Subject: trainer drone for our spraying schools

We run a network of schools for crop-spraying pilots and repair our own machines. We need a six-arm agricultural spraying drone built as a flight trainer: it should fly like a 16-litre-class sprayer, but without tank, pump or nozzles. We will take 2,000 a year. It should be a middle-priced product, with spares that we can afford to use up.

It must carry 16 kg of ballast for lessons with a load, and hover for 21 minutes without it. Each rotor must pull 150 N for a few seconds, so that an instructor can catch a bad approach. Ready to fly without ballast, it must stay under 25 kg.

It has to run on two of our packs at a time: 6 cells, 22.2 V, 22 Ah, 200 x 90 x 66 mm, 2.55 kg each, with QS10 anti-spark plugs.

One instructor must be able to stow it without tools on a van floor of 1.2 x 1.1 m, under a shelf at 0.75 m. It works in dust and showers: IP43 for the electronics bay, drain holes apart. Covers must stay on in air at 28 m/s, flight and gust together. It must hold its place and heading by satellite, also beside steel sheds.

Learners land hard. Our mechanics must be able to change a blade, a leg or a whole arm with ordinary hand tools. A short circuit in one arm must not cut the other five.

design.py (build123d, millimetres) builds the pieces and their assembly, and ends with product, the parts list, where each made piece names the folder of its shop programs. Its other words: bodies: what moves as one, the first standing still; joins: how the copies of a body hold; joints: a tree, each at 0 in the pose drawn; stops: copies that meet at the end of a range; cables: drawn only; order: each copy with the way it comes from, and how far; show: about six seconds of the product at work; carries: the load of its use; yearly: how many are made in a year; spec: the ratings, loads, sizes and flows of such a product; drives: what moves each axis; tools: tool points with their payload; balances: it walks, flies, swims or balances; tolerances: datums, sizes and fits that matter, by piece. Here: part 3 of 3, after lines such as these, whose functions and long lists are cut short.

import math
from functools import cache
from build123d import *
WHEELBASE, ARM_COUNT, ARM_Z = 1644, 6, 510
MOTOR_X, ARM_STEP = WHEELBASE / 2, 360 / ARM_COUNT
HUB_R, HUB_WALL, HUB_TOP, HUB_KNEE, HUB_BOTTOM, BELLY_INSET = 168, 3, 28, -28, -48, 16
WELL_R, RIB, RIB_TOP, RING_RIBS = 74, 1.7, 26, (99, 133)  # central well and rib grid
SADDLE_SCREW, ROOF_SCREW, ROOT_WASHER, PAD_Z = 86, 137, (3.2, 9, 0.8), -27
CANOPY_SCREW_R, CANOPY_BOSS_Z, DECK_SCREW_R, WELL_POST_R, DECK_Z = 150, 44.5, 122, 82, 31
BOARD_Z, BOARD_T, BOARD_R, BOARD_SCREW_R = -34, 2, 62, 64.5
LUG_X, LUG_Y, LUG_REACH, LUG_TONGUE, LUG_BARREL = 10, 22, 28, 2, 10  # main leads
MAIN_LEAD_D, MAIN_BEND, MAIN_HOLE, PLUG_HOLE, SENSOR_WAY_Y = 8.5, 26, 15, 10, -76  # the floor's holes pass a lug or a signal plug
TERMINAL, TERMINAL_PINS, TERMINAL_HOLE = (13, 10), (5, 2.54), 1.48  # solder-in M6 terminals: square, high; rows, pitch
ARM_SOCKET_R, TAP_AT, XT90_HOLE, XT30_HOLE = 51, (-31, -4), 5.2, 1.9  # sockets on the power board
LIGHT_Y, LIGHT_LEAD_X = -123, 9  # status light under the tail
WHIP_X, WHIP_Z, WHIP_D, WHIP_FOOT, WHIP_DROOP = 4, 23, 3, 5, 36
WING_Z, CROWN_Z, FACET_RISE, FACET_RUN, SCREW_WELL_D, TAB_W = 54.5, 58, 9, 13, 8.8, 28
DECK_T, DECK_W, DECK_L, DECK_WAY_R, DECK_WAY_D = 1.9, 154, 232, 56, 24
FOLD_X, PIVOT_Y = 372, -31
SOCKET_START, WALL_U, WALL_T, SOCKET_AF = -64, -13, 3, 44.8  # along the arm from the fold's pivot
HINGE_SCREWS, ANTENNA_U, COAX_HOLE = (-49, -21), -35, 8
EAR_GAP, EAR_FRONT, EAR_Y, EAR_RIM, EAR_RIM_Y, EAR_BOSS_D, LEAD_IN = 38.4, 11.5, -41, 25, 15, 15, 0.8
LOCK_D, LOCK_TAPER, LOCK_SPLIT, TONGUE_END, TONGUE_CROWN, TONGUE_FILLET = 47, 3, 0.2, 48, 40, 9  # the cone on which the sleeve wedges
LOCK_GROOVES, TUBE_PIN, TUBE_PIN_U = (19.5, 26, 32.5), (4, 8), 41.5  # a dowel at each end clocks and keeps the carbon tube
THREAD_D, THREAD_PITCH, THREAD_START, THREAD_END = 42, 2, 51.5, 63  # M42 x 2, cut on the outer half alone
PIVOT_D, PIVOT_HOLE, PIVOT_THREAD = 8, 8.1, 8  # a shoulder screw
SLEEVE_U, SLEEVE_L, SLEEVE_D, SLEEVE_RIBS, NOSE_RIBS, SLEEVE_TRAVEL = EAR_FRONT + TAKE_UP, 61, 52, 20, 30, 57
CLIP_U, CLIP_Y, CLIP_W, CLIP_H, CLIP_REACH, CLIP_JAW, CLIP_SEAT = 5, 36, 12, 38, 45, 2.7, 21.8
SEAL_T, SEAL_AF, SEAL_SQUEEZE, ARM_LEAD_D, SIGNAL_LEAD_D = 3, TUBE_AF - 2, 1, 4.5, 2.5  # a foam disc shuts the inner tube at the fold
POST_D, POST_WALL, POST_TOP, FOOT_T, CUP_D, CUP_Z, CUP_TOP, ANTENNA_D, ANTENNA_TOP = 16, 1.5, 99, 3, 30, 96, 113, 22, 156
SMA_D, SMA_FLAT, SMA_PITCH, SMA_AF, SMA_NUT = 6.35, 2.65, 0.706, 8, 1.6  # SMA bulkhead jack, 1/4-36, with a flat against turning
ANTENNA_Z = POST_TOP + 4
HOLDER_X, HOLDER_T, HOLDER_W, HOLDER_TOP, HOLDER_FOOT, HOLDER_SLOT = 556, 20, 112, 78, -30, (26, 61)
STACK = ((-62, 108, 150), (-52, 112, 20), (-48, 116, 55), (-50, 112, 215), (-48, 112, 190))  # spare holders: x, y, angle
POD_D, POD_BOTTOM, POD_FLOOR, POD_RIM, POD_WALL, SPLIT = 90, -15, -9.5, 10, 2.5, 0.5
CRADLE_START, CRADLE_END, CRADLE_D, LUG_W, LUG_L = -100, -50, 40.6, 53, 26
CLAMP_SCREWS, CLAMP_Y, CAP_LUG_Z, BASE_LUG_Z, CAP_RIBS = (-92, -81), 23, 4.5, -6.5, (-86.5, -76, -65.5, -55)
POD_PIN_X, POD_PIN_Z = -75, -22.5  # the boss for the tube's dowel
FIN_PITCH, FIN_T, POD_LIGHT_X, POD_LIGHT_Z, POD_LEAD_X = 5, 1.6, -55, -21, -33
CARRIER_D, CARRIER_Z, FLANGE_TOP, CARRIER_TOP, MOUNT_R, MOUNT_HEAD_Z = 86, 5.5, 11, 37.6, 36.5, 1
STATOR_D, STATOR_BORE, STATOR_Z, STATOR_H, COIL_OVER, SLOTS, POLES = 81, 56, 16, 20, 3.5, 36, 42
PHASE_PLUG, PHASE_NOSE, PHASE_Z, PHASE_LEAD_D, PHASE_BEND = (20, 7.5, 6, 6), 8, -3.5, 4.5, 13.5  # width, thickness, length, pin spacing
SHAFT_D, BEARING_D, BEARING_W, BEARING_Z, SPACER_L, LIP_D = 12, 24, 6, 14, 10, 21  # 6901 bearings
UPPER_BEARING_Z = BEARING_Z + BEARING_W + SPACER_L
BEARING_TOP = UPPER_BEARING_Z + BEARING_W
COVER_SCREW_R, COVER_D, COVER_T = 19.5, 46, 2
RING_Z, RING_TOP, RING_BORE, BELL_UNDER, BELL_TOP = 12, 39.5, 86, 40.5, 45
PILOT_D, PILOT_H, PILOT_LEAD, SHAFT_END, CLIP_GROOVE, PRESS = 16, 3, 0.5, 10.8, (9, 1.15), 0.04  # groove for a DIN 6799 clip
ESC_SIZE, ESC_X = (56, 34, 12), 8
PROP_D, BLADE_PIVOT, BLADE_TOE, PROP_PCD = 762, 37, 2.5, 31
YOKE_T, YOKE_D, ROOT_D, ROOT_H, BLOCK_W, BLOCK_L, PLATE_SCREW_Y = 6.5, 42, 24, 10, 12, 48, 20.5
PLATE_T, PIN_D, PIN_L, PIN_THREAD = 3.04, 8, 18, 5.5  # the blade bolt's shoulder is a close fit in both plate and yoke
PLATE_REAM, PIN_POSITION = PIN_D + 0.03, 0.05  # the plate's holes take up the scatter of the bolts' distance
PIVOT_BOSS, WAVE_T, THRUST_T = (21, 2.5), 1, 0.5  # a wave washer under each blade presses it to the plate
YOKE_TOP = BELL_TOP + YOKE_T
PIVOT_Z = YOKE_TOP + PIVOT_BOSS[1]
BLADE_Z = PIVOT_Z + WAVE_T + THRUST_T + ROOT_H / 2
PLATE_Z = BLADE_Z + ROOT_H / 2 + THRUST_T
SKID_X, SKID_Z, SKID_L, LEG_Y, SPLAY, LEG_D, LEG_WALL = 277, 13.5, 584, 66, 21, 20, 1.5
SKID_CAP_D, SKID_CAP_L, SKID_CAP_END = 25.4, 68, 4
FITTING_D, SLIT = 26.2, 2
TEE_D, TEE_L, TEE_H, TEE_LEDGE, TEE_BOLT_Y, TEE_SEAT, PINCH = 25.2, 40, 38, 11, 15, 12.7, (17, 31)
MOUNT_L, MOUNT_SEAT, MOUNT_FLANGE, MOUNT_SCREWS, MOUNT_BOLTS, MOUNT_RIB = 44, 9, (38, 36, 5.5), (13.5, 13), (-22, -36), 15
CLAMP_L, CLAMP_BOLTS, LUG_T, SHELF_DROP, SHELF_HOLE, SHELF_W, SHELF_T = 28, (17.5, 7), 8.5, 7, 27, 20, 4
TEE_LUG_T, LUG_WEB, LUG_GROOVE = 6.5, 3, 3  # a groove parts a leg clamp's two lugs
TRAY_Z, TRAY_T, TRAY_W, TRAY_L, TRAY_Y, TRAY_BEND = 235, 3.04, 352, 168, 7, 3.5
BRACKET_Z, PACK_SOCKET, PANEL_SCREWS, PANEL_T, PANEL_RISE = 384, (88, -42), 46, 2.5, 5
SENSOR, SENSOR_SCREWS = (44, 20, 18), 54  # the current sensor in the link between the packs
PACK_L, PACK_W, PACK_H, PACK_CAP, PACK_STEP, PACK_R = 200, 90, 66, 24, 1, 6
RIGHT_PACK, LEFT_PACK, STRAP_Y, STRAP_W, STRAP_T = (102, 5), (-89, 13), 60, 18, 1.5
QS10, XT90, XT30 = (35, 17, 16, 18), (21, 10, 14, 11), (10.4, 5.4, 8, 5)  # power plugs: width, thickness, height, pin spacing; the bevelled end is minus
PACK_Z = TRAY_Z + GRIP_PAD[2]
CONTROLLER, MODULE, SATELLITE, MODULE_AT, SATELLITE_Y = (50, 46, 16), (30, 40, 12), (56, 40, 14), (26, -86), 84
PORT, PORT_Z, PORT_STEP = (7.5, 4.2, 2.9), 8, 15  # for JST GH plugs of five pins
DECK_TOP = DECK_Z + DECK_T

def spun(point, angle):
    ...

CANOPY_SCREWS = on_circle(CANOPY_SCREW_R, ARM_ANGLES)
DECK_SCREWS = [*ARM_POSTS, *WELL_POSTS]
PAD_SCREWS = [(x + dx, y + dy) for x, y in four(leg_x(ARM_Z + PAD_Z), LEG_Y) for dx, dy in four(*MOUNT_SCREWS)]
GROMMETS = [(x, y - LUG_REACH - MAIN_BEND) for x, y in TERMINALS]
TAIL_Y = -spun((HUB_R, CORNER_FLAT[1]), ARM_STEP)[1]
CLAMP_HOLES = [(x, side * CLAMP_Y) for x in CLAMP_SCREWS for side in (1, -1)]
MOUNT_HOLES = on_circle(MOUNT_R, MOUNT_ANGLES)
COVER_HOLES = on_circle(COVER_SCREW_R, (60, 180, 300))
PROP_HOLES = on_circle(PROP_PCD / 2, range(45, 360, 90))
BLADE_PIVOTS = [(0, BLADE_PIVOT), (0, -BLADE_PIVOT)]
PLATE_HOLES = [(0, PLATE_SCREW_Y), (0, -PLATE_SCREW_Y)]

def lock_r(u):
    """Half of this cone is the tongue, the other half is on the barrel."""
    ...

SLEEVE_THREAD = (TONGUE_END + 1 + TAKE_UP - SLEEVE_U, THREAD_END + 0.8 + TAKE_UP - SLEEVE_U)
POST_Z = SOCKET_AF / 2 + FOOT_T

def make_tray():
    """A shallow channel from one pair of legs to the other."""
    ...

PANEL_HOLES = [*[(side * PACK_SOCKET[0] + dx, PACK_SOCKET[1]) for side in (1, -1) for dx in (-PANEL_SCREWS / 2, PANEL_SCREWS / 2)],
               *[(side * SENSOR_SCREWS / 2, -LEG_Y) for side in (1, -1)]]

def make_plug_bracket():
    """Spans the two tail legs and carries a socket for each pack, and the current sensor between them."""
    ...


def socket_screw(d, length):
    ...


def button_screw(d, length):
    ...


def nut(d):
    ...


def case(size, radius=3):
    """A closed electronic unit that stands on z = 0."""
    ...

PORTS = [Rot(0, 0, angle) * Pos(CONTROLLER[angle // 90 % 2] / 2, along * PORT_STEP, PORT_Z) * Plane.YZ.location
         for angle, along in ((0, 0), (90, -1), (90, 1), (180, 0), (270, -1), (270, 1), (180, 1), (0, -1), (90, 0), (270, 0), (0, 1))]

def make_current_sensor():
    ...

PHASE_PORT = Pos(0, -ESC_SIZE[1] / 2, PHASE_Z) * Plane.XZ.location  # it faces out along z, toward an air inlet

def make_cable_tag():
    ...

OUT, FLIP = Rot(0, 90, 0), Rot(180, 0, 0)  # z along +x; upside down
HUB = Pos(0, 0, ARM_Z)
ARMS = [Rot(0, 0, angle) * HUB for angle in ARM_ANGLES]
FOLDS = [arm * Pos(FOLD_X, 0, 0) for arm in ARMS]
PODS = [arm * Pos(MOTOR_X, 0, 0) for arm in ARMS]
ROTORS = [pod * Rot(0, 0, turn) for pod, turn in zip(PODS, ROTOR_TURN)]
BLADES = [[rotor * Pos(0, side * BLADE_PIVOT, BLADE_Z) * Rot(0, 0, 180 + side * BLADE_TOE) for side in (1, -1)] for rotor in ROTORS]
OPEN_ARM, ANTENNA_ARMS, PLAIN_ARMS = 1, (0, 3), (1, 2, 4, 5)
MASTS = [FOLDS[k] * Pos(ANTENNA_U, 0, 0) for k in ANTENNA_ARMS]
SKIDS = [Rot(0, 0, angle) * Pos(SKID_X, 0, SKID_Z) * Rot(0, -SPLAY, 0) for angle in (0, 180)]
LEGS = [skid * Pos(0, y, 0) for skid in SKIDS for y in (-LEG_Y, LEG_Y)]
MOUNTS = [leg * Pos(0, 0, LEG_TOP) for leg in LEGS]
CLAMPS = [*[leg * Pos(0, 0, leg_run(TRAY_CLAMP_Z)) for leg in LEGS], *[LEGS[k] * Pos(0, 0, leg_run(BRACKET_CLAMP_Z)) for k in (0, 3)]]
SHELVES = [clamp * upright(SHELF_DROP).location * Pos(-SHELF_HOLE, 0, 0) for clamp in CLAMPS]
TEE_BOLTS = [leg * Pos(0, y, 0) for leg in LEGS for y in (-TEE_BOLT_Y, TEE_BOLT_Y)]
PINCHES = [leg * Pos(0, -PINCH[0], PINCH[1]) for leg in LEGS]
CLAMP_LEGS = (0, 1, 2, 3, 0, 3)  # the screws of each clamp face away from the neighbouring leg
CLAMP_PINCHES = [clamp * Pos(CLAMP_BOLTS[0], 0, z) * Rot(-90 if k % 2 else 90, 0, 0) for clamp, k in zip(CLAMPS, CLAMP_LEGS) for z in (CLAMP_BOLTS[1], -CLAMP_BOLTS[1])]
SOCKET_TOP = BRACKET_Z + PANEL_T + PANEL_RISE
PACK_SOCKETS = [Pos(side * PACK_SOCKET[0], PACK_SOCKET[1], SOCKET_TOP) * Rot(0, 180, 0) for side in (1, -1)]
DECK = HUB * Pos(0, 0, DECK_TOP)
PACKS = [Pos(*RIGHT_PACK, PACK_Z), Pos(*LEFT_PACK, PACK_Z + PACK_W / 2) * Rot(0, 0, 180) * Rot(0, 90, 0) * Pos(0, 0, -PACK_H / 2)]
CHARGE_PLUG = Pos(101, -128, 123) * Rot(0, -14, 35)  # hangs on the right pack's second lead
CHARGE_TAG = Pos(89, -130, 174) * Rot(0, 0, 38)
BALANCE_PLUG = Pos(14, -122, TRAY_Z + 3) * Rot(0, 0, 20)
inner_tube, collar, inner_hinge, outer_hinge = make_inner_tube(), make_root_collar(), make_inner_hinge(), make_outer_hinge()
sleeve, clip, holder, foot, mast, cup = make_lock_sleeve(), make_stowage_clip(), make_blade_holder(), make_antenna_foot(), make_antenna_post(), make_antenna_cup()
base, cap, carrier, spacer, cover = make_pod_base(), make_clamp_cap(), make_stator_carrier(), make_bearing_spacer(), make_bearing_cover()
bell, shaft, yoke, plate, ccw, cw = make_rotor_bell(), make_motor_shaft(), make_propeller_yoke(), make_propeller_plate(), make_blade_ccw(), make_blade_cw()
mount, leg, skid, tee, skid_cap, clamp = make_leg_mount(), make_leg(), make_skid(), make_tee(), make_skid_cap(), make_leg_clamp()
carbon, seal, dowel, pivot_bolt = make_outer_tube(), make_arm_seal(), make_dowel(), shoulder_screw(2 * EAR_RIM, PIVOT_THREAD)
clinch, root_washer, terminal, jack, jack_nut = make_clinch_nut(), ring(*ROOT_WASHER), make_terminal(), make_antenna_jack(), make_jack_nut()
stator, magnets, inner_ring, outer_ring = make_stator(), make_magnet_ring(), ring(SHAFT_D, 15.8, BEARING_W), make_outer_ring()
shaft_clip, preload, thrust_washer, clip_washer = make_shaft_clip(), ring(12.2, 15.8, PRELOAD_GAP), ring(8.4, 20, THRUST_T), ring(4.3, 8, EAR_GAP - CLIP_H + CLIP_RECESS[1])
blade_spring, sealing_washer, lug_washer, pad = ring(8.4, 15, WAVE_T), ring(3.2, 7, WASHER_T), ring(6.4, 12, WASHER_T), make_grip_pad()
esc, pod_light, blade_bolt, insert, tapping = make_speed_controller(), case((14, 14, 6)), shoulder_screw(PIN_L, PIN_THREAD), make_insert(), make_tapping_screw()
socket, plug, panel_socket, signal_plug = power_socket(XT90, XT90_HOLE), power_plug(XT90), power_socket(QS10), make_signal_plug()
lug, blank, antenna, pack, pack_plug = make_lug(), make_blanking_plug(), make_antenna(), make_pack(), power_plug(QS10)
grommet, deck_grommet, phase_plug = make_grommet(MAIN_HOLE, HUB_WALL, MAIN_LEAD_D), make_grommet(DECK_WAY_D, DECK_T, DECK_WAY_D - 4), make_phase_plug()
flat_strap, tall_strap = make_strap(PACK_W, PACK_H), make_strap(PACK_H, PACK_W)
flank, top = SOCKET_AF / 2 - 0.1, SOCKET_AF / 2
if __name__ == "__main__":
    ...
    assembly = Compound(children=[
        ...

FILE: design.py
        *[fold * inner_hinge for fold in FOLDS],  # Inner hinge
        *[fold * Rot(turn, 0, 0) * Pos(u, 0, flank) * button_screw(3, 6) for fold in FOLDS for turn in (90, -90) for u in HINGE_SCREWS],  # Side screw
        *[FOLDS[k] * Pos(u, 0, top) * button_screw(3, 6) for k in PLAIN_ARMS for u in HINGE_SCREWS],  # Top screw
        *[fold * Pos(u, 0, -top) * FLIP * button_screw(3, 6) for fold in FOLDS for u in HINGE_SCREWS],  # Bottom screw
        *[FOLDS[k] * Pos(ANTENNA_U, 0, top) * blank for k in PLAIN_ARMS],  # Blanking plug
        *[place * Pos(0, 0, top) * foot for place in MASTS],  # Antenna foot
        *[FOLDS[k] * Pos(u, 0, POST_Z) * socket_screw(3, 10) for k in ANTENNA_ARMS for u in HINGE_SCREWS],  # Foot screw
        *[place * Pos(0, 0, POST_Z) * mast for place in MASTS],  # Antenna post
        *[place * Pos(0, 0, CUP_Z) * cup for place in MASTS],  # Antenna cup
        *[place * Pos(0, 0, ANTENNA_Z - 2) * jack for place in MASTS],  # Antenna jack
        *[place * Pos(0, 0, ANTENNA_Z) * jack_nut for place in MASTS],  # Jack nut
        *[place * Pos(0, 0, ANTENNA_Z) * antenna for place in MASTS],  # Satellite antenna
        *[fold * Pos(0, PIVOT_Y, EAR_RIM) * pivot_bolt for fold in FOLDS],  # Pivot bolt
        *[fold * Pos(0, PIVOT_Y, -EAR_RIM) * FLIP * nut(6) for fold in FOLDS],  # Pivot nut
        *[fold * Pos(CLIP_U, CLIP_Y, (CLIP_H - EAR_GAP) / 2) * Rot(0, 0, 180) * clip for fold in FOLDS],  # Stowage clip
        *[fold * Pos(CLIP_U, CLIP_Y, EAR_GAP / 2) * FLIP * clip_washer for fold in FOLDS],  # Clip washer
        *[fold * Pos(CLIP_U, CLIP_Y, CLIP_SEAT) * socket_screw(4, 50) for fold in FOLDS],  # Clip bolt
        *[fold * Pos(CLIP_U, CLIP_Y, -top) * FLIP * nut(4) for fold in FOLDS],  # Clip nut
        *[fold * outer_hinge for fold in FOLDS],  # Outer hinge
        *[fold * Pos(SLEEVE_U + SLEEVE_TRAVEL * (k == OPEN_ARM), 0, 0) * OUT * sleeve for k, fold in enumerate(FOLDS)],  # Lock sleeve
        *[fold * carbon for fold in FOLDS],  # Outer tube
        *[fold * Pos(TUBE_PIN_U, TUBE_PIN[1] + 0.4 - lock_r(TUBE_PIN_U), 0) * Rot(90, 0, 0) * dowel for fold in FOLDS],  # Hinge dowel
        *[pod * Pos(POD_PIN_X, 0, POD_PIN_Z) * dowel for pod in PODS],  # Pod dowel
        *[pod * base for pod in PODS],  # Pod base
        *[pod * cap for pod in PODS],  # Clamp cap
        *[pod * Pos(*p, CAP_LUG_Z) * socket_screw(3, 10) for pod in PODS for p in CLAMP_HOLES],  # Cap screw
        *[pod * esc for pod in PODS],  # Speed controller
        *[pod * PHASE_PORT * phase_plug for pod in PODS],  # Phase plug
        *[pod * Pos(POD_LIGHT_X, 0, POD_LIGHT_Z) * FLIP * pod_light for pod in PODS],  # Pod light
        *[pod * carrier for pod in PODS],  # Stator carrier
        *[pod * Pos(*p, MOUNT_HEAD_Z) * FLIP * socket_screw(4, 10) for pod in PODS for p in MOUNT_HOLES],  # Motor screw
        *[pod * stator for pod in PODS],  # Stator
        *[pod * Pos(0, 0, z) * outer_ring for pod in PODS for z in (BEARING_Z, UPPER_BEARING_Z)],  # Outer ring
        *[pod * Pos(0, 0, z) * inner_ring for pod in PODS for z in (BEARING_Z, UPPER_BEARING_Z)],  # Inner ring
        *[pod * Pos(0, 0, BEARING_Z + BEARING_W) * spacer for pod in PODS],  # Bearing spacer
        *[pod * Pos(0, 0, BEARING_Z) * cover for pod in PODS],  # Bearing cover
        *[pod * Pos(*p, BEARING_Z - COVER_T) * FLIP * button_screw(3, 8) for pod in PODS for p in COVER_HOLES],  # Cover screw
        *[rotor * magnets for rotor in ROTORS],  # Magnet ring
        *[rotor * bell for rotor in ROTORS],  # Rotor bell
        *[rotor * shaft for rotor in ROTORS],  # Motor shaft
        *[rotor * Pos(0, 0, BEARING_TOP) * preload for rotor in ROTORS],  # Preload washer
        *[pod * Pos(0, 0, BEARING_Z - 1.1) * shaft_clip for pod in PODS],  # Shaft clip
        *[rotor * yoke for rotor in ROTORS],  # Propeller yoke
        *[rotor * Pos(*p, YOKE_TOP) * socket_screw(4, 12) for rotor in ROTORS for p in PROP_HOLES],  # Yoke screw
        *[rotor * Pos(0, 0, PLATE_Z) * plate for rotor in ROTORS],  # Propeller plate
        *[rotor * Pos(*p, PLATE_Z + PLATE_T) * button_screw(3, 10) for rotor in ROTORS for p in PLATE_HOLES],  # Plate screw
        *[rotor * Pos(*p, PLATE_Z + PLATE_T) * blade_bolt for rotor in ROTORS for p in BLADE_PIVOTS],  # Blade bolt
        *[rotor * Pos(*p, PIVOT_Z) * blade_spring for rotor in ROTORS for p in BLADE_PIVOTS],  # Blade spring
        *[rotor * Pos(*p, z) * thrust_washer for rotor in ROTORS for p in BLADE_PIVOTS for z in (PIVOT_Z + WAVE_T, PLATE_Z - THRUST_T)],  # Thrust washer
        *[place * cw for pair in BLADES[0::2] for place in pair],  # Blade CW
        *[place * ccw for pair in BLADES[1::2] for place in pair],  # Blade CCW
        ARMS[OPEN_ARM] * Pos(HOLDER_X, 0, 0) * Plane.YZ.location * holder,  # Blade holder-1
        *[HUB * Pos(x, y, CROWN_Z + k * HOLDER_T) * Rot(0, 0, turn) * Pos(0, -HOLDER_TOP / 3) * holder for k, (x, y, turn) in enumerate(STACK)],  # Blade holder
        *[place * mount for place in MOUNTS],  # Leg mount
        *[HUB * Pos(*p, PAD_Z + HUB_WALL) * socket_screw(4, 8) for p in PAD_SCREWS],  # Mount screw
        *[place * Pos(0, 0, TEE_LEDGE) * leg for place in LEGS],  # Leg
        *[place * Pos(MOUNT_RIB - 0.3, 0, z) * OUT * socket_screw(4, 30) for place in MOUNTS for z in MOUNT_BOLTS],  # Leg bolt
        *[place * skid for place in SKIDS],  # Skid
        *[place * Rot(turn, 0, 0) * Pos(0, 0, -SKID_L / 2 - SKID_CAP_END) * skid_cap for place in SKIDS for turn in (90, -90)],  # Skid cap
        *[place * tee for place in LEGS],  # Tee

        *[place * OUT * Pos(0, 0, TEE_SEAT) * button_screw(3, 30) for place in TEE_BOLTS],  # Tee bolt
        *[place * OUT * Pos(0, 0, SLIT / 2 + TEE_LUG_T) * socket_screw(3, 20) for place in PINCHES],  # Tee screw
        *[place * OUT * FLIP * Pos(0, 0, z) * nut(3) for places, z in ((TEE_BOLTS, TEE_SEAT), (PINCHES, SLIT / 2 + TEE_LUG_T)) for place in places],  # Tee nut
        *[place * clamp for place in CLAMPS],  # Leg clamp
        *[place * Pos(0, 0, SLIT / 2 + LUG_T) * socket_screw(4, 25) for place in CLAMP_PINCHES],  # Clamp screw
        *[place * FLIP * Pos(0, 0, SLIT / 2 + LUG_T) * nut(4) for place in CLAMP_PINCHES],  # Clamp nut
        *[place * Pos(0, 0, -SHELF_T) * FLIP * button_screw(5, 10) for place in SHELVES],  # Shelf screw
        *[place * Pos(0, 0, TRAY_T) * clinch for place in SHELVES],  # Shelf nut
        Pos(0, 0, TRAY_Z - TRAY_T) * make_tray(),  # Tray-1
        *[Pos(x, TRAY_Y, TRAY_Z) * pad for x, _ in (RIGHT_PACK, LEFT_PACK)],  # Grip pad
        Pos(0, 0, BRACKET_Z - TRAY_T) * make_plug_bracket(),  # Plug bracket-1
        *[place * panel_socket for place in PACK_SOCKETS],  # Pack socket
        Pos(0, -LEG_Y, BRACKET_Z) * make_current_sensor(),  # Current sensor-1
        *[Pos(*p, BRACKET_Z + PANEL_T) * button_screw(3, 6) for p in PANEL_HOLES],  # Socket screw
        *[place * Pos(0, 0, QS10[2]) * pack_plug for place in PACK_SOCKETS],  # Pack plug
        *[place * pack for place in PACKS],  # Battery pack
        *[Pos(RIGHT_PACK[0], RIGHT_PACK[1] + y, TRAY_Z) * flat_strap for y in (-STRAP_Y, STRAP_Y)],  # Right strap
        *[Pos(LEFT_PACK[0], LEFT_PACK[1] + y, TRAY_Z) * tall_strap for y in (-STRAP_Y, STRAP_Y)],  # Left strap
        CHARGE_PLUG * plug,  # Charge plug-1
        CHARGE_TAG * make_cable_tag(),  # Cable tag-1
        BALANCE_PLUG * case((22, 16, 6), 1),  # Balance plug-1
    ])


# ---- The product
NYLON, DIE_CAST, BLACK, PAINTED, ANODISED = "PA6-GF30", "aluminium A380", "#16181a plastic", "#16181a paint", "#16181a anodised"
MADE = {
    "Hub": (NYLON, BLACK), "Canopy": ("ASA", "white plastic"), "Canopy gasket": ("foam", "black rubber"), "Deck": ("aluminium 5052-H32", ANODISED),
    "Power board": ("FR4", "green plastic"), "Inner tube": ("aluminium 6061-T6", ANODISED), "Root collar": (NYLON, BLACK),
    "Inner hinge": (DIE_CAST, PAINTED), "Outer hinge": (DIE_CAST, PAINTED), "Lock sleeve": (NYLON, "#24272b plastic"), "Stowage clip": (NYLON, BLACK),
    "Antenna foot": (NYLON, BLACK), "Antenna post": ("aluminium 6061-T6", ANODISED), "Antenna cup": (NYLON, BLACK), "Blade holder": ("foam", "#333537 plastic"),
    "Pod base": (DIE_CAST, PAINTED), "Clamp cap": (DIE_CAST, PAINTED), "Stator carrier": (DIE_CAST, "aluminium"), "Bearing spacer": ("aluminium 6061-T6", "aluminium"),
    "Bearing cover": (NYLON, BLACK), "Rotor bell": ("aluminium 6061-T6", ANODISED), "Motor shaft": ("stainless steel 303", "stainless steel"),
    "Propeller yoke": (DIE_CAST, PAINTED), "Propeller plate": ("aluminium 6061-T6", ANODISED),
    "Blade CW": (NYLON, "#77787c plastic"), "Blade CCW": (NYLON, "#77787c plastic"),
    "Leg mount": (DIE_CAST, PAINTED), "Leg": ("aluminium 6061-T6", ANODISED), "Skid": ("aluminium 6061-T6", ANODISED), "Tee": (NYLON, BLACK),
    "Skid cap": ("rubber EPDM", "black rubber"), "Leg clamp": (NYLON, BLACK), "Tray": ("aluminium 5052-H32", ANODISED), "Plug bracket": ("aluminium 5052-H32", ANODISED),
    "Grip pad": ("rubber EPDM", "black rubber"), "Arm seal": ("foam", "black rubber")}
FASTENERS = {  # screws that have no lock nut are set with thread locker, except those in plastic and those of the canopy
    "Canopy screw": "ISO4762 M3x8", "Deck screw": "ISO4762 M3x8", "Root screw": "ISO4762 M3x8", "Foot screw": "ISO4762 M3x10", "Cap screw": "ISO4762 M3x10",
    "Tee screw": "ISO4762 M3x20", "Mount screw": "ISO4762 M4x8", "Motor screw": "ISO4762 M4x10", "Yoke screw": "ISO4762 M4x12", "Clamp screw": "ISO4762 M4x25",
    "Leg bolt": "ISO4762 M4x30", "Side screw": "ISO7380 M3x6", "Top screw": "ISO7380 M3x6", "Socket screw": "ISO7380 M3x6", "Cover screw": "ISO7380 M3x8",
    "Plate screw": "ISO7380 M3x10", "Tee bolt": "ISO7380 M3x30", "Clip bolt": "ISO4762 M4x50", "Shelf screw": "ISO7380 M5x10", "Bottom screw": "ISO7380 M3x6",
    "Lug screw": "ISO7380 M6x10", "Board screw": "TAPPING 2.9x9.5", "Tee nut": "ISO10511 M3", "Clip nut": "ISO10511 M4", "Clamp nut": "ISO10511 M4",
    "Pivot nut": "ISO7040 M6", "Shelf nut": "CLINCH M5", "Hinge dowel": "ISO2338 4x8", "Pod dowel": "ISO2338 4x8", "Lug washer": "DIN137 M6", "Shaft clip": "DIN6799 9",
    "Inner ring": "BEARING 6901", "Outer ring": "BEARING 6901"}
MOTOR = "frameless brushless outrunner motor 8120, 36 slots, 42 magnets, 120 rpm/V, 44 V, 2900 W peak"
UNITS = {  # what is sold, finish, material, grams
    "Outer tube": ("roll-wrapped carbon fibre tube 35 x 32, cut to length and jig-drilled", "#1d1f22 plastic", "carbon fibre", 98),
    "Stator": (MOTOR, "copper", "steel and copper", 370),
    "Magnet ring": (MOTOR, PAINTED, "steel", 190),
    "Speed controller": ("potted field-oriented speed controller 12S 44 V 80 A", "#2b3a55 plastic", "epoxy", 75),
    "Phase plug": ("keyed three-pole motor plug with 4 mm bullets, 40 A, 80 A peak", "yellow plastic", "PA6", 5),
    "Pod light": ("LED navigation light 5 V 1 W", "clear", "PC", 3),
    "Preload washer": ("wave spring washer 12.2 x 15.8, free height 1.5", "steel", "stainless spring steel 301", 0.3),
    "Clip washer": ("light wave spring washer 4.3 x 8, free height 1.5, 60 N/mm", "steel", "stainless spring steel 301", 0.1),
    "Blade spring": ("wave spring washer 8.4 x 15, free height 1.8, 150 N/mm", "steel", "stainless spring steel 301", 0.4),
    "Thrust washer": ("PTFE thrust washer 8.4 x 20 x 0.5", "#202020 plastic", "PTFE", 0.3),
    "Blade bolt": ("low-head propeller shoulder screw 8 x 18 M6, stainless, with locking patch", "stainless steel", "stainless steel 304", 11),  # 2 N m
    "Pivot bolt": ("low-head shoulder screw 8 x 50 M6, stainless", "stainless steel", "stainless steel 304", 24),
    "Root washer": ("wide washer ISO 7093, 3.2 x 9 x 0.8", "stainless steel", "stainless steel 304", 0.35),
    "Flight controller": ("flight controller 5 V 5 W with two inertial units and a barometer", "#5a5e63 paint", "aluminium", 70),
    "Power module": ("power module 12S 50 V to 5 V 5 A with voltage sense", "#5a5e63 paint", "aluminium", 35),
    "Radio receiver": ("2.4 GHz control and telemetry receiver 5 V 1 W", "black plastic", "ABS", 20),
    "Satellite receiver": ("dual-antenna RTK satellite receiver 5 V 2 W", "#5a5e63 paint", "aluminium", 55),
    "Satellite antenna": ("helical multi-band satellite antenna, SMA", BLACK, "ABS", 18),
    "Antenna jack": ("SMA bulkhead jack on a coaxial lead with an MMCX plug", "brass", "brass", 3),
    "Jack nut": ("SMA panel nut 1/4-36", "brass", "brass", 0.3),
    "Radio antenna": ("2.4 GHz whip antenna with a snap-in foot", "light grey plastic", "TPE", 0.4),
    "Status light": ("LED status light 5 V 1 W", "#30343a plastic", "PC", 8),
    "Signal plug": ("latching signal plug, JST GH, 5 pins", "white plastic", "PA6", 0.4),
    "Arm socket": ("XT90 board socket 40 A, 90 A peak", "yellow plastic", "PA6", 8),
    "Arm plug": ("XT90 plug 40 A, 90 A peak", "yellow plastic", "PA6", 7),
    "Tap socket": ("XT30 board socket 15 A", "yellow plastic", "PA6", 1),
    "Tap plug": ("XT30 plug 15 A", "yellow plastic", "PA6", 1),
    "Pack socket": ("QS10 panel socket 200 A, 400 A peak", "black plastic", "PA6", 30),
    "Pack plug": ("QS10 anti-spark plug 200 A, 400 A peak", "#f08a2a plastic", "PA6", 25),
    "Current sensor": ("potted Hall current sensor 5 V, 200 A, 400 A peak, with 6 AWG leads", "black plastic", "PA6", 35),
    "Charge plug": ("XT90 charging plug 40 A", "#f5b52a plastic", "PA6", 7),
    "Balance plug": ("7-pin balance plug, JST XH, in a grip", "white plastic", "PA6", 1),
    "Main terminal": ("solder-in power terminal M6, 25 pins, 250 A", "tin", "brass", 13),
    "Main lug": ("tube lug M6 for 6 AWG, insulated barrel", "tin", "copper", 9),
    "Grommet": ("slit rubber grommet 8.5 x 15 for a 3 mm wall", "black rubber", "rubber EPDM", 1),
    "Sensor grommet": ("slit rubber grommet 2.5 x 10 for a 3 mm wall", "black rubber", "rubber EPDM", 0.7),
    "Deck grommet": ("push-in rubber grommet 20 x 24 for a 2 mm wall", "black rubber", "rubber EPDM", 1.5),
    "Blanking plug": ("rubber blanking plug 8", "black rubber", "rubber EPDM", 0.4),
    "Cable tag": ("flag label for cables", "white plastic", "PP", 0.3),
    "Battery pack": ("hard-case lithium polymer battery 6S 22.2 V 22 Ah 25C with protection board and thermistor", "#8b908e plastic", "ABS", 2550),
    "Right strap": ("hook-and-loop strap 18 x 400 with buckle", "black fabric", "fabric", 9),
    "Left strap": ("hook-and-loop strap 18 x 420 with buckle", "black fabric", "fabric", 9)}

pieces = {name: {"folder": name.lower().replace(" ", "_"), "material": material, "finish": finish} for name, (material, finish) in MADE.items()}
pieces |= {name: {"bought": size, "finish": "stainless steel"} for name, size in FASTENERS.items()}
pieces |= {name: {"bought": sold, "finish": finish, "material": material, "grams": grams} for name, (sold, finish, material, grams) in UNITS.items()}
pieces |= {"Insert": {"bought": "INSERT M3x5"}, "Sealing washer": {"bought": "NYLON M3"}}
pieces["Blade bolt"]["threads"] = [{"male": True, "d": 6, "pitch": 1, "from": [0, 0, -PIN_L], "to": [0, 0, -PIN_L - PIN_THREAD]}]
pieces["Pivot bolt"]["threads"] = [{"male": True, "d": 6, "pitch": 1, "from": [0, 0, -2 * EAR_RIM], "to": [0, 0, -2 * EAR_RIM - PIVOT_THREAD]}]
pieces["Main terminal"]["threads"] = [{"male": False, "d": 6, "pitch": 1, "from": [0, 0, TERMINAL[1]], "to": [0, 0, 1]}]
for name, male, start, end in (("Antenna jack", True, 0, 10), ("Jack nut", False, 0, SMA_NUT), ("Satellite antenna", False, SMA_NUT + 0.6, 9)):
    pieces[name]["threads"] = [{"male": male, "d": SMA_D, "pitch": SMA_PITCH, "from": [0, 0, start], "to": [0, 0, end]}]
pieces["Outer hinge"]["threads"] = [{"male": True, "d": THREAD_D, "pitch": THREAD_PITCH, "from": [THREAD_START, 0, 0], "to": [THREAD_END, 0, 0]}]
pieces["Lock sleeve"]["threads"] = [{"male": False, "d": THREAD_D, "pitch": THREAD_PITCH, "from": [0, 0, SLEEVE_THREAD[0]], "to": [0, 0, SLEEVE_THREAD[1]]}]


def spot(place, *p):
    return [round(v, 2) for v in (place * Pos(*p)).position]


def way(place, *d):
    return [round(v, 4) for v in ((place * Pos(*d)).position - place.position).normalized()]


def named(piece, k=0, each=1):
    """The copies of a piece on arm or leg k, where each has so many."""
    return [f"{piece}-{k * each + j + 1}" for j in range(each)]


def one(piece, k):
    return f"{piece}-{k + 1}"


def blades(k):
    return named("Blade CCW" if k % 2 else "Blade CW", k // 2, 2)


UP, DOWN = [0, 0, 1], [0, 0, -1]
UNSCREW = math.ceil((TONGUE_END + 2 - SLEEVE_U) / THREAD_PITCH) * 360  # off its thread and clear of the tongue
SPREAD = 90 + BLADE_TOE
FOLD_ANGLE, STOWED = 117.2, 116.2  # the pod meets the tongue of the next hinge; just before that, the tube lies in that hinge's clip
BLADE_SWING = 98.2  # from straight out to the yoke's block
CLIP_BACK, CLIP_OUT, CLIP_OUT_OPEN = 13.2, -188.1, -196.4
FULL_THRUST = 150  # newtons from one rotor
LIFT_AWAY = 300  # the foam holders are taken off before flight
PARTLY_FOLDED = -88  # an arm folds home once the next one has made way
SLEEVE_RUN = MOTOR_X + CRADLE_START - FOLD_X - SLEEVE_U - SLEEVE_TRAVEL - SLEEVE_L  # off its thread, a sleeve slides on as far as the pod


def lock(k, shut):
    """The setting of a sleeve."""
    if k == OPEN_ARM:
        return {f"lock {k + 1}.slide": -SLEEVE_TRAVEL * shut}
    return {f"lock {k + 1}": UNSCREW * (not shut)}


spread = lambda k: {f"blade {k + 1}a": -SPREAD, f"blade {k + 1}b": SPREAD}

INSERTS = len(CANOPY_SCREWS) + len(DECK_SCREWS)
bodies = {"frame": ["Hub-1"], "holder": ["Blade holder-1"], "spare holders": [f"Blade holder-{k}" for k in range(2, 7)]}
joins = [*[[insert, "Hub-1", "press"] for insert in named("Insert", 0, INSERTS)],  # knurled and melted in
         *[[unit, "Deck-1", "glue"] for unit in ("Flight controller-1", "Power module-1", "Radio receiver-1", "Satellite receiver-1")],  # on damping foam tape
         *[[plug, "Flight controller-1", "press"] for plug in named("Signal plug", 0, len(PORTS))],  # each has a thumb latch
         ["Tap plug-1", "Tap socket-1", "press"], *[[one("Pack plug", k), one("Pack socket", k), "press"] for k in range(2)],  # all power plugs hold by their sprung pins
         ["Status light-1", "Hub-1", "glue"], ["Canopy gasket-1", "Hub-1", "glue"], *[[pad, "Tray-1", "glue"] for pad in named("Grip pad", 0, 2)],  # self-adhesive
         ["Radio antenna-1", "Hub-1", "snap"], ["Tap socket-1", "Power board-1", "solder"], *[[one("Main terminal", k), "Power board-1", "solder"] for k in range(2)],
         *[[one("Shelf nut", j), "Tray-1" if j < 4 else "Plug bracket-1", "press"] for j in range(len(SHELVES))],
         *[[grommet, "Hub-1", "snap"] for grommet in (*named("Grommet", 0, 2), "Sensor grommet-1")], *[[grommet, "Deck-1", "snap"] for grommet in named("Deck grommet", 0, ARM_COUNT)],
         *[[one("Blanking plug", j), one("Inner hinge", k), "press"] for j, k in enumerate(PLAIN_ARMS)],
         *[[one(a, k), one(b, k), "glue"] for k in range(2) for a, b in (("Antenna post", "Antenna foot"), ("Antenna cup", "Antenna post"))],
         *[[one("Skid cap", k), one("Skid", k // 2), "press"] for k in range(4)], *[[one("Tee", k), one("Leg", k), "clamp"] for k in range(4)],  # screw at 0.15 N m above its lock nut's drag
         *[[one("Leg clamp", j), one("Leg", k), "clamp"] for j, k in enumerate(CLAMP_LEGS)],  # screws at 0.4 N m
         *[[one(strap, j), held, "tie"] for k, strap in enumerate(("Right strap", "Left strap")) for j in range(2) for held in (one("Battery pack", k), "Tray-1")],  # hook and loop
         *[[f"Blade holder-{k + 1}", f"Blade holder-{k}", "rests"] for k in range(2, 6)]]
joints = [{"name": "spare holders", "type": "slide", "on": "frame", "moves": "spare holders", "at": spot(HUB, *STACK[0][:2], CROWN_Z), "axis": UP, "range": [0, LIFT_AWAY], "loose": True}]
stops, drives = [], []
for k, (fold, pod, rotor) in enumerate(zip(FOLDS, PODS, ROTORS)):
    n, before = k + 1, (k - 1) % ARM_COUNT
    bodies[f"arm {n}"] = [*[one(p, k) for p in ("Outer hinge", "Outer tube", "Pod base", "Clamp cap", "Speed controller", "Pod light", "Stator carrier", "Stator",
                                               "Bearing spacer", "Bearing cover", "Hinge dowel", "Pod dowel", "Phase plug")],
                          *named("Cap screw", k, 4), *named("Motor screw", k, 4), *named("Outer ring", k, 2), *named("Cover screw", k, 3)]
    bodies[f"rotor {n}"] = [*[one(p, k) for p in ("Rotor bell", "Magnet ring", "Motor shaft", "Preload washer", "Shaft clip", "Propeller yoke", "Propeller plate")],
                            *named("Inner ring", k, 2), *named("Yoke screw", k, 4), *named("Plate screw", k, 2), *named("Blade bolt", k, 2), *named("Blade spring", k, 2),
                            *named("Thrust washer", k, 4)]
    bodies[f"sleeve {n}"], bodies[f"clip {n}"] = [one("Lock sleeve", k)], [one("Stowage clip", k)]
    joins += [[one(a, k), one(b, k), how] for a, b, how in (
        ("Root collar", "Inner tube", "glue"), ("Inner hinge", "Inner tube", "glue"), ("Outer tube", "Outer hinge", "glue"), ("Stator", "Stator carrier", "glue"), ("Magnet ring", "Rotor bell", "glue"),
        ("Pod base", "Outer tube", "clamp"), ("Clamp cap", "Outer tube", "clamp"),  # screws at 0.6 N m
        ("Speed controller", "Pod base", "glue"), ("Pod light", "Pod base", "glue"),  # bedded in heat-conducting potting, which also seals the light's lead
        ("Arm seal", "Inner hinge", "glue"),  # self-adhesive
        ("Hinge dowel", "Outer hinge", "press"), ("Pod dowel", "Pod base", "press"), ("Phase plug", "Speed controller", "press"),
        ("Motor shaft", "Rotor bell", "press"), ("Shaft clip", "Motor shaft", "snap"), ("Arm plug", "Arm socket", "press"))]
    joins += [[one("Arm socket", k), "Power board-1", "solder"],
              *[[ring_, one("Stator carrier", k), "press"] for ring_ in named("Outer ring", k, 2)],  # a transition fit; lip, spacer and cover hold the rings
              *[[ring_, one("Motor shaft", k), "press"] for ring_ in named("Inner ring", k, 2)]]  # a push fit, so that the wave washer can preload them
    clip_out, clip_stop = (CLIP_OUT_OPEN, "Inner hinge") if k == OPEN_ARM else (CLIP_OUT, "Lock sleeve")
    joints += [
        {"name": f"fold {n}", "type": "hinge", "on": "frame", "moves": f"arm {n}", "at": spot(fold, 0, PIVOT_Y, 0), "axis": UP, "range": [-FOLD_ANGLE, 0],
         "holds_by": "hand",  # free between its ends; the sleeve holds it straight, and the next arm's clip holds it folded
         "after": {**lock(k, False), **lock(before, False), f"fold {before + 1}": PARTLY_FOLDED}},
        {"name": f"lock {n}", "on": f"arm {n}", "moves": f"sleeve {n}", "at": spot(fold, SLEEVE_U, 0, 0), "axis": way(fold, 1, 0, 0),
         **({"type": "turn-slide", "range": [-SLEEVE_TRAVEL, SLEEVE_RUN]} if k == OPEN_ARM else {"type": "screw", "pitch": THREAD_PITCH, "range": [0, UNSCREW], "comes_out": True})},
        {"name": f"clip {n}", "type": "hinge", "on": "frame", "moves": f"clip {n}", "at": spot(fold, CLIP_U, CLIP_Y, 0), "axis": UP, "range": [clip_out, CLIP_BACK],
         "holds_by": [one("Clip washer", k), one("Stowage clip", k)]},
        {"name": f"rotor {n}", "type": "hinge", "on": f"arm {n}", "moves": f"rotor {n}", "at": spot(pod, 0, 0, BEARING_Z), "axis": UP if k % 2 else DOWN}]
    stops += [{"joint": f"fold {n}", "at": 0, "between": [one("Outer hinge", k), one("Inner hinge", k)]},
              {"joint": f"fold {n}", "at": -FOLD_ANGLE, "between": [one("Pod base", k), one("Inner hinge", before)]},
              {"joint": f"clip {n}", "at": CLIP_BACK, "between": [one("Stowage clip", k), named("Side screw", k, 4)[-1]]},
              {"joint": f"clip {n}", "at": clip_out, "between": [one("Stowage clip", k), one(clip_stop, k)]}]
    stops += [{"joint": name, "at": at, "between": [one("Lock sleeve", k), one("Inner hinge", k)]} for name, at in lock(k, True).items()]
    for j, (letter, side) in enumerate((("a", 1), ("b", -1))):
        name, swing = f"blade {n}{letter}", [-side * SPREAD - BLADE_SWING, -side * SPREAD + BLADE_SWING]
        bodies[name] = [blades(k)[j]]
        joints.append({"name": name, "type": "hinge", "on": f"rotor {n}", "moves": name, "at": spot(rotor, 0, side * BLADE_PIVOT, BLADE_Z), "axis": UP, "range": swing,
                       "holds_by": [named("Thrust washer", 2 * k + j, 2)[0], blades(k)[j]]})  # pressed with 120 N by the blade spring
        stops += [{"joint": name, "at": at, "between": [blades(k)[j], one("Propeller yoke", k)]} for at in swing]
    # 120 rpm/V is 0.08 N m/A: 35 A lasting; the motor could give 6 N m, but its controller's limit of 66 A leaves 5.2; 4200 rpm
    drives.append({"joint": f"rotor {n}", "by": [one("Stator", k), one("Magnet ring", k)], "rated": 2.8, "peak": 5.2, "speed": 4200 * 6, "brake": False})
stops.append({"joint": f"lock {OPEN_ARM + 1}.slide", "at": SLEEVE_RUN, "between": [one("Lock sleeve", OPEN_ARM), one("Pod base", OPEN_ARM)]})
joints.append({"name": "holder", "type": "slide", "on": f"arm {OPEN_ARM + 1}", "moves": "holder", "at": spot(ARMS[OPEN_ARM], HOLDER_X, 0, 0), "axis": UP, "range": [0, LIFT_AWAY],
               "loose": True, "after": spread(OPEN_ARM)})


def cable(d, finish, *points):
    """Each point: body, place, position and heading in that place."""
    return {"d": d, "finish": finish, "through": [[body, spot(place, *p), way(place, *heading)] for body, place, p, heading in points]}


# Supply: two 6S 22 Ah packs in series, 44.4 V (50.4 V full); 54 A in an empty hover, 123 A loaded, 186 A with all six drives at their
#   lasting rating, 396 A for seconds, where the speed controllers' limit of 66 A each holds them. Plugs and sensor are rated for that;
#   the leads (6 AWG), the 250 A terminals and the board have to stand it for those seconds, which is to be tested.
#   Each pack's leads end in an anti-spark plug in the bracket; the link between the sockets runs through the current sensor, from which
#   the flight controller counts the charge used. Two leads run on to the board's M6 terminals. Each pack has its own protection board,
#   which opens only on a dead short; there is no common fuse, whose opening would stop all motors in the air.
#   There is no stop button: the radio cuts the motors, and pulling either pack's plug isolates everything.
# 44.4 V rail, power board: six XT90 sockets, each behind its own slow 60 A fuse, so that a fault takes out one arm only. From each, two
#   12 AWG leads (21 A in a loaded hover, 66 A for seconds) run to a speed controller, which feeds its pod light with 5 V and drives its
#   stator by three 12 AWG phase leads; their keyed plug is pushed in through the pod's air inlet. The motors have no brakes or encoders.
# 44.4 V tap, fused at 3 A: XT30 to the power module. 5 V 5 A rail: power module to flight controller, which feeds the radio receiver, the
#   satellite receiver, the current sensor and the status light through their signal leads, and sends a throttle signal to each speed controller.
# Antennas: a coaxial lead from the SMA jack in each cup to an MMCX socket of the satellite receiver, and one from the whip to the radio receiver.
X, Y, Z, BACK_X, BACK_Y, BACK_Z = (1, 0, 0), (0, 1, 0), (0, 0, 1), (-1, 0, 0), (0, -1, 0), (0, 0, -1)
RED, DARK, WORLD = "red rubber", "black rubber", Pos()
PLUG_TOP, ESC_FACE, LEAD_Z = BOARD_Z + BOARD_T + 2 * XT90[2], ESC_X - ESC_SIZE[0] / 2, DECK_TOP + PORT_Z
port_end = lambda j: ("frame", DECK * PORTS[j], (0, 0, PORT[2]), Z)
port_entry = lambda j: ("frame", DECK * PORTS[j], (0, 0, PORT[2]), BACK_Z)
cables = []
for k, (arm, fold, pod) in enumerate(zip(ARMS, FOLDS, PODS)):
    body = f"arm {k + 1}"

    def through_arm(y):
        """Through the fold, in waves that give it slack, and into the speed controller."""
        return [("frame", fold, (WALL_U - SEAL_T - 7, y, 0), X), ("frame", fold, (WALL_U, y, 0), X), (body, fold, (25, y, 0), X),
                *[(body, fold, (62 + 40 * j, y, 11.5 * (-1) ** j), X) for j in range(8)], (body, pod, (CRADLE_END - 10, y, -2), X), (body, pod, (ESC_FACE, y, -2), X)]

    for y, finish in ((XT90[3] / 2, RED), (-XT90[3] / 2, DARK)):
        cables.append(cable(ARM_LEAD_D, finish, ("frame", arm, (ARM_SOCKET_R, y, PLUG_TOP), Z), ("frame", arm, (ARM_SOCKET_R + 15, y, PLUG_TOP + 15), X),
                            ("frame", arm, (130, y, 0), X), *through_arm(y)))
    cables.append(cable(SIGNAL_LEAD_D, "white rubber", port_end(k), ("frame", arm, (DECK_WAY_R - 3, 0, DECK_Z - 3), BACK_Z), ("frame", arm, (WELL_R, 0, 11), X), ("frame", arm, (130, 0, 0), X), *through_arm(0)))
    for j, finish in zip((-1, 0, 1), (RED, "yellow rubber", "blue rubber")):
        x, y = j * PHASE_PLUG[3], -ESC_SIZE[1] / 2 - PHASE_PLUG[2]
        cables.append(cable(PHASE_LEAD_D, finish, (body, pod, (x, y, PHASE_Z), BACK_Y), (body, pod, (x, y - PHASE_BEND, PHASE_Z + PHASE_BEND), Z),
                            (body, pod, (x, y - PHASE_BEND, STATOR_Z - COIL_OVER), Z)))
    cables.append(cable(1.6, DARK, (body, pod, (POD_LIGHT_X + 7, 0, POD_LIGHT_Z - 2), X), (body, pod, (POD_LEAD_X - 6, 0, POD_LIGHT_Z - 2), X), (body, pod, (POD_LEAD_X, 0, POD_LIGHT_Z + 4), Z),
                        (body, pod, (POD_LEAD_X, 0, POD_FLOOR - 1), Z), (body, pod, (POD_LEAD_X + 6, 0, POD_FLOOR + 5), X), (body, pod, (ESC_FACE, 0, POD_FLOOR + 5), X)))
on_hub = lambda *points: [("frame", HUB, p, heading) for p, heading in points]
in_world = lambda *points: [("frame", WORLD, p, heading) for p, heading in points]
MODULE_FRONT, MODULE_BACK = MODULE_AT[1] + MODULE[1] / 2, MODULE_AT[1] - MODULE[1] / 2
for side, mast, k in zip((1, -1), MASTS, ANTENNA_ARMS):
    cables.append(cable(2.5, DARK, ("frame", mast, (0, 0, ANTENNA_Z - 12), BACK_Z), ("frame", mast, (0, 0, 15), BACK_Z), ("frame", mast, (-8, 0, 7), BACK_X),
                        *on_hub(((side * 130, 4, 9), (-side, 0, 0)), ((side * WELL_R, 4, 13), (-side, 0, 0)), ((side * DECK_WAY_R, 4, DECK_Z - 3), Z),
                                ((side * DECK_WAY_R, 17, LEAD_Z), Y), ((side * DECK_WAY_R, SATELLITE_Y - 16, LEAD_Z), Y), ((side * (SATELLITE[0] / 2 + 8), SATELLITE_Y, LEAD_Z), (-side, 0, 0)))))
for side, j in ((-1, 6), (1, 7)):
    cables.append(cable(2.5, DARK, *on_hub(((side * (MODULE_AT[0] + 10), MODULE_FRONT, LEAD_Z - 2), Y), ((side * 44, -32, LEAD_Z), Y)), port_entry(j)))
cables += [
    cable(2.5, DARK, *on_hub(((0, SATELLITE_Y - SATELLITE[1] / 2, LEAD_Z), BACK_Y)), port_entry(8)),
    cable(2, DARK, *on_hub(((LIGHT_LEAD_X, LIGHT_Y, HUB_BOTTOM), Z), ((LIGHT_LEAD_X, LIGHT_Y, LEAD_Z - 9), Z), ((LIGHT_LEAD_X - 1, LIGHT_Y + 9, LEAD_Z), Y), ((0, -70, LEAD_Z), Y)), port_entry(9)),
    cable(1.4, DARK, *on_hub(((WHIP_X, TAIL_Y + WHIP_FOOT, WHIP_Z), Y), ((MODULE_AT[0] - 4, -124, LEAD_Z - 3), (0.4, 1, 0.2)), ((MODULE_AT[0], MODULE_BACK, LEAD_Z - 2), Y)))]
for dx, finish in ((XT30[3] / 2, RED), (-XT30[3] / 2, DARK)):
    wx, wy = spun((DECK_WAY_R - 6, 0), 240)
    cables.append(cable(2, finish, *on_hub(((TAP_AT[0] + dx, TAP_AT[1], BOARD_Z + BOARD_T + 2 * XT30[2]), Z), ((dx - 28, -24, 14), (0.1, -1, 0.4)), ((wx + dx, wy, DECK_Z), Z),
                                           ((wx + dx, wy - 9, LEAD_Z - 1), BACK_Y), ((wx + dx, MODULE_FRONT, LEAD_Z - 1), BACK_Y))))
(SX, SY), PIN, PLUG_END = PACK_SOCKET, QS10[3] / 2, SOCKET_TOP - 2 * QS10[2]
LUG_Z = BOARD_Z + BOARD_T + TERMINAL[1] + LUG_BARREL / 2
for side, (gx, gy) in zip((1, -1), GROMMETS):  # sleeved main leads, plus on the right, and the link's two halves
    cables.append(cable(MAIN_LEAD_D, DARK, *in_world(((side * (SX + PIN), SY, SOCKET_TOP), Z), ((side * (SX + PIN + gx * side) / 2, (SY + gy) / 2, 426), (-side, 0.1, 0))),
                        *on_hub(((gx, gy, HUB_BOTTOM - 2), Z), ((gx, gy, LUG_Z - MAIN_BEND), Z), ((gx, gy + MAIN_BEND, LUG_Z), Y))))
    cables.append(cable(MAIN_LEAD_D, DARK, *in_world(((side * (SX - PIN), SY, SOCKET_TOP), Z), ((side * 43, (SY - LEG_Y) / 2 - 1, SOCKET_TOP + 39), (-side, -0.37, 0)),
                                                     ((side * 14, -LEG_Y, BRACKET_Z + SENSOR[2]), BACK_Z))))
wx, wy = spun((DECK_WAY_R + 5, 0), 55)
cables.append(cable(SIGNAL_LEAD_D, DARK, *in_world(((0, -LEG_Y, BRACKET_Z + SENSOR[2]), Z)),
                    *on_hub(((0, SENSOR_WAY_Y, HUB_BOTTOM - 3), Z), ((0, SENSOR_WAY_Y, 0), Z), ((4, -50, 22), (0.2, 1, 0)), ((wx - 6, wy - 14, 18), (0.4, 1, 0)), ((wx, wy, DECK_TOP), Z),
                            ((wx + 8, wy - 12, LEAD_Z + 5), (0.3, -1, 0))), port_entry(10)))
RIGHT_FRONT, LEFT_BACK = RIGHT_PACK[1] - PACK_L / 2, LEFT_PACK[1] + PACK_L / 2
for dx, finish in ((PIN, "#e8642c rubber"), (-PIN, DARK)):
    cables.append(cable(MAIN_LEAD_D, finish, *in_world(((SX + dx, RIGHT_FRONT + 12, PACK_Z + PACK_H), Z), ((SX + dx, (RIGHT_FRONT + 12 + SY) / 2, 331), (0, 1, 0.3)), ((SX + dx, SY, PLUG_END), Z))))
    cables.append(cable(MAIN_LEAD_D, finish, *in_world(((-76 + dx, LEFT_BACK - 3, TRAY_Z + 40), Y), ((-70 + dx, LEFT_BACK + 30, TRAY_Z + 70), Z), ((-80 + dx, LEFT_BACK - 5, 335), BACK_Y),
                                                       ((dx - SX, SY + MAIN_BEND, PLUG_END - MAIN_BEND), BACK_Y), ((dx - SX, SY, PLUG_END), Z))))
for dx, finish in ((1, "#e8642c rubber"), (-1, DARK)):  # the right pack's charging lead, and its balance lead
    cables.append(cable(5.5 if dx > 0 else 4, finish, *in_world(((129, RIGHT_FRONT + 3, 282 + 3 * dx), BACK_Y), ((125, -123 - 3 * dx, 251), (-0.5, -0.1, -1)), ((92 - 2 * (dx < 0), -127 - 3 * dx, 202), (-0.3, 0, -1))),
                        ("frame", CHARGE_TAG, (0, 3 - 3 * dx, 5), BACK_Z), ("frame", CHARGE_PLUG, (-dx * XT90[3] / 2, 0, XT90[2]), BACK_Z)))
cables.append(cable(5, "#a8402c rubber", *in_world(((72, RIGHT_FRONT + 3, TRAY_Z + 24), BACK_Y), ((50, -113, TRAY_Z + 16), (-1, -0.1, -0.3))), ("frame", BALANCE_PLUG, (11, 0, 3), BACK_X)))


def put(copies, source=None, travel=60, **more):
    return {"put": [copies] if isinstance(copies, str) else copies, **({"from": source, "travel": travel} if source else {}), **more}


def group(name, steps, source, travel=100):
    return [{"group": name, "steps": steps}, put("@" + name, source, travel)]


def motor_steps(k):
    """The shaft goes into the upper bearing while a sleeve backs its inner ring through the empty lower seat;
    the lower bearing follows, pushed on both rings, with the shaft's head on the anvil."""
    lower, upper = zip(named("Outer ring", k, 2), named("Inner ring", k, 2))
    bell_steps = [put(one("Rotor bell", k)), put(one("Motor shaft", k), UP), put(one("Preload washer", k), DOWN)]
    return [put(one("Stator carrier", k)), put(list(upper), DOWN),
            put([one("Stator", k), one("Magnet ring", k)], UP),  # the ring is bonded to the bell first and goes on with it
            *group(f"bell {k + 1}", bell_steps, UP), put(one("Bearing spacer", k), DOWN), put(list(lower), DOWN),
            put(one("Shaft clip", k), path=[[-11 * v for v in way(PODS[k], 1, 0, 0)], [0, 0, -30]]),
            put(one("Bearing cover", k), DOWN), put(named("Cover screw", k, 3), DOWN)]


def arm_steps(k):
    out, back, left, right = (way(ARMS[k], *d) for d in (X, BACK_X, Y, BACK_Y))
    pod = [put(one("Pod base", k)), put(one("Pod dowel", k), DOWN, 20), put(one("Speed controller", k), UP), put(one("Pod light", k), DOWN), *group(f"motor {k + 1}", motor_steps(k), UP),
           put(named("Motor screw", k, 4), DOWN), put(one("Phase plug", k), path=[[(PHASE_NOSE + 1) * v for v in right], [0, 0, -30]])]
    sides = named("Side screw", k, 4)
    steps = [put(one("Inner tube", k)), put(one("Root collar", k), back, 130), *group(f"hinge {k + 1}", [put(one("Inner hinge", k)), put(one("Arm seal", k), back, 70)], out, 60),
             put(sides[:2], right), put(sides[2:], left), put(named("Bottom screw", k, 2), DOWN)]
    if k in PLAIN_ARMS:
        steps.append(put([*named("Top screw", PLAIN_ARMS.index(k), 2), one("Blanking plug", PLAIN_ARMS.index(k))], UP))
    else:
        j = ANTENNA_ARMS.index(k)
        cup = [put(one("Antenna cup", j)), put(one("Antenna jack", j), DOWN), put(one("Jack nut", j), UP)]
        steps += [put(one("Antenna foot", j), UP), put(named("Foot screw", j, 2), UP), put(one("Antenna post", j), UP), *group(f"cup {j + 1}", cup, UP), put(one("Satellite antenna", j), UP)]
    return [*steps, *group(f"clip {k + 1}", [put(one("Stowage clip", k)), put(one("Clip washer", k), UP)], left, 60), put(one("Clip bolt", k), UP), put(one("Clip nut", k), DOWN),
            put(one("Outer hinge", k), right), put(one("Pivot bolt", k), UP), put(one("Pivot nut", k), DOWN), put(one("Outer tube", k), out, 80), put(one("Hinge dowel", k), right, 20),
            put(one("Lock sleeve", k), out, 400), *group(f"pod {k + 1}", pod, DOWN), put(one("Clamp cap", k), UP), put(named("Cap screw", k, 4), UP)]


def propeller_steps(k):
    """Built upside down on the two bolts, whose shoulders centre the washers and blades."""
    washers = named("Thrust washer", k, 4)
    return [put(one("Propeller plate", k)), put(named("Blade bolt", k, 2), UP), *[put(copies, DOWN) for copies in (washers[1::2], blades(k), washers[0::2], named("Blade spring", k, 2))],
            put(one("Propeller yoke", k), DOWN), put(named("Plate screw", k, 2), UP)]


def clamp_steps(j):
    screw = CLAMP_PINCHES[2 * j]
    return [put(one("Leg clamp", j), way(CLAMPS[j], *BACK_Z), 420), put(one("Shelf screw", j), DOWN, 20),
            put(named("Clamp screw", j, 2), way(screw, *Z), 35), put(named("Clamp nut", j, 2), way(screw, *BACK_Z), 15)]


board_steps = [put("Power board-1"), put([*named("Main terminal", 0, 2), *named("Arm socket", 0, 6), "Tap socket-1"], UP)]
order = [put("Hub-1"), put(named("Insert", 0, INSERTS), UP), *group("board", board_steps, UP), put(named("Board screw", 0, 4), UP, 80),
         put(named("Leg mount", 0, 4), DOWN), put(named("Mount screw", 0, 16), UP, 80)]
for k in range(ARM_COUNT):
    order += group(f"whole arm {k + 1}", arm_steps(k), way(ARMS[k], *X), 120)
    order += [*[put(named(piece, k, 2)[j], source) for j, source in enumerate((UP, DOWN)) for piece in ("Root washer", "Root screw")], put(one("Arm plug", k), UP)]
for k, leg_place in enumerate(LEGS):
    order += [put(one("Leg", k), way(leg_place, *BACK_Z)), put(named("Leg bolt", k, 2), way(leg_place, *X), 35)]
bracket_steps = [put("Plug bracket-1"), put([*named("Shelf nut", 2, 2), *named("Pack socket", 0, 2), "Current sensor-1"], UP), put(named("Socket screw", 0, len(PANEL_HOLES)), UP)]
tray_steps = [put("Tray-1"), put([*named("Shelf nut", 0, 4), *named("Grip pad", 0, 2)], UP)]

order += [*group("bracket", bracket_steps, DOWN, 400), *clamp_steps(4), *clamp_steps(5), *group("tray", tray_steps, DOWN, 260), *[step for j in range(4) for step in clamp_steps(j)]]
for k, place in enumerate(SKIDS):
    tees, nuts, caps = named("Tee", k, 2), named("Tee nut", k, 4), named("Skid cap", k, 2)
    skid_steps = [put(one("Skid", k)), put(tees[0], way(place, *BACK_Y), 260), put(tees[1], way(place, *Y), 260), put(named("Tee bolt", k, 4), way(place, *X)),
                  put(nuts, way(place, *BACK_X)), put(caps[0], way(place, *Y), 80), put(caps[1], way(place, *BACK_Y), 80)]
    order += [*group(f"skid {k + 1}", skid_steps, way(place, *BACK_Z)), put(named("Tee screw", k, 2), way(place, *X)), put(named("Tee nut", k + 4, 2), way(place, *BACK_X))]
# The main leads come with the bracket: their lugs are fed up through the floor and the board's window, and the slit grommets close round them
order += [*[put(named(piece, 0, 2), UP, 80) for piece in ("Main lug", "Lug washer", "Lug screw")], put([*named("Grommet", 0, 2), "Sensor grommet-1"], DOWN, 20)]
order += [put("Tap plug-1", UP, 80), put("Status light-1", DOWN, 30), put("Radio antenna-1", [0, -1, 0], 30),
          put("Deck-1", UP), put(named("Deck screw", 0, len(DECK_SCREWS)), UP), put(named("Deck grommet", 0, ARM_COUNT), UP),
          put(["Flight controller-1", "Power module-1", "Radio receiver-1", "Satellite receiver-1"], UP),
          *[put(one("Signal plug", j), path=[[8 * v for v in way(port, *Z)], [0, 0, 40]]) for j, port in enumerate(PORTS)],
          put("Canopy gasket-1", UP), put("Canopy-1", UP), put(named("Sealing washer", 0, 6), UP), put(named("Canopy screw", 0, 6), UP)]
for k in range(ARM_COUNT):
    order += [*group(f"propeller {k + 1}", propeller_steps(k), UP), put(named("Yoke screw", k, 4), UP)]
order += [put(named("Battery pack", 0, 2), [0, 1, 0], 240), put([*named("Right strap", 0, 2), *named("Left strap", 0, 2)], in_place="threaded"), put(named("Pack plug", 0, 2), DOWN, 15),
          put(["Charge plug-1", "Cable tag-1", "Balance plug-1"], [0, -1, 0]), put("Blade holder-1", UP, 120), *[put(f"Blade holder-{k}", UP) for k in range(2, 7)]]


def bolt_seats(d, size, z):
    return [{"at": [x + d / 2, y, z], "size": size, "position": PIN_POSITION} for x, y in BLADE_PIVOTS]


# Both blade bolts are a close fit in plate and yoke: the plate is reamed in a bushed jig, and the yoke's seats are cut in one set-up
tolerances = {
    "Propeller plate": {"general": "ISO 2768-mK", "datums": [[0, 0, 0], [*BLADE_PIVOTS[0], PLATE_T / 2]], "features": bolt_seats(PLATE_REAM, "H7", PLATE_T / 2)},
    "Propeller yoke": {"general": "ISO 2768-mK", "datums": [[YOKE_D / 2 - 3, 0, BELL_TOP], [PILOT_D / 2, 0, BELL_TOP + PILOT_H / 2]], "features": bolt_seats(PIN_D, "H8", PIVOT_Z - 1.5)}}

every = lambda setting: {name: value for k in range(ARM_COUNT) for name, value in setting(k).items()}
product = {
    "name": "Six-arm crop-sprayer frame, trainer version",
    "yearly": 2000,
    "pieces": pieces, "bodies": bodies, "joins": joins, "joints": joints, "stops": stops, "drives": drives, "cables": cables, "order": order,
    "tolerances": tolerances,
    "balances": True,
    "tools": [{"on": "Tray-1", "at": [0, 0, TRAY_Z], "payload_kg": 16}],
    "carries": [{"on": ["Tray-1"], "newtons": 160}],
    "show": [{"move": every(lambda k: lock(k, False)), "seconds": 0.5},
             {"move": every(lambda k: {f"fold {k + 1}": -STOWED}), "seconds": 1.1},
             {"move": every(lambda k: {f"fold {k + 1}": 0}), "seconds": 1.1},
             {"move": {**every(lambda k: lock(k, True)), f"lock {OPEN_ARM + 1}.turn": -UNSCREW}, "seconds": 0.5},
             {"move": every(spread), "seconds": 0.7},
             {"move": {"holder": LIFT_AWAY, "spare holders": LIFT_AWAY}, "seconds": 0.4},
             {"light": True, "seconds": 0.2},
             {"move": every(lambda k: {f"rotor {k + 1}": 1440}), "seconds": 2.4, "steady": True}],
    # It carries no tank, and the hub holds no pressure: the canopy bears only the air that flows past it, 28 m/s at most.
    # The IP number is the hub's, its drains apart: the canopy and a foam seal in each arm keep rain out, the well drains through its floor,
    # and the board is coated. The pods are open to their cooling air and drain by its inlets; their windings and controllers are potted.
    "spec": {"grams": 21600, "volts": 44.4, "watts": 2400, "run_hours": 0.325, "ip": 43,
             "loads": [{"on": "Propeller yoke-1", "newtons": FULL_THRUST, "way": UP},
                       {"in": "Canopy-1", "bar": 0.005}]},
}
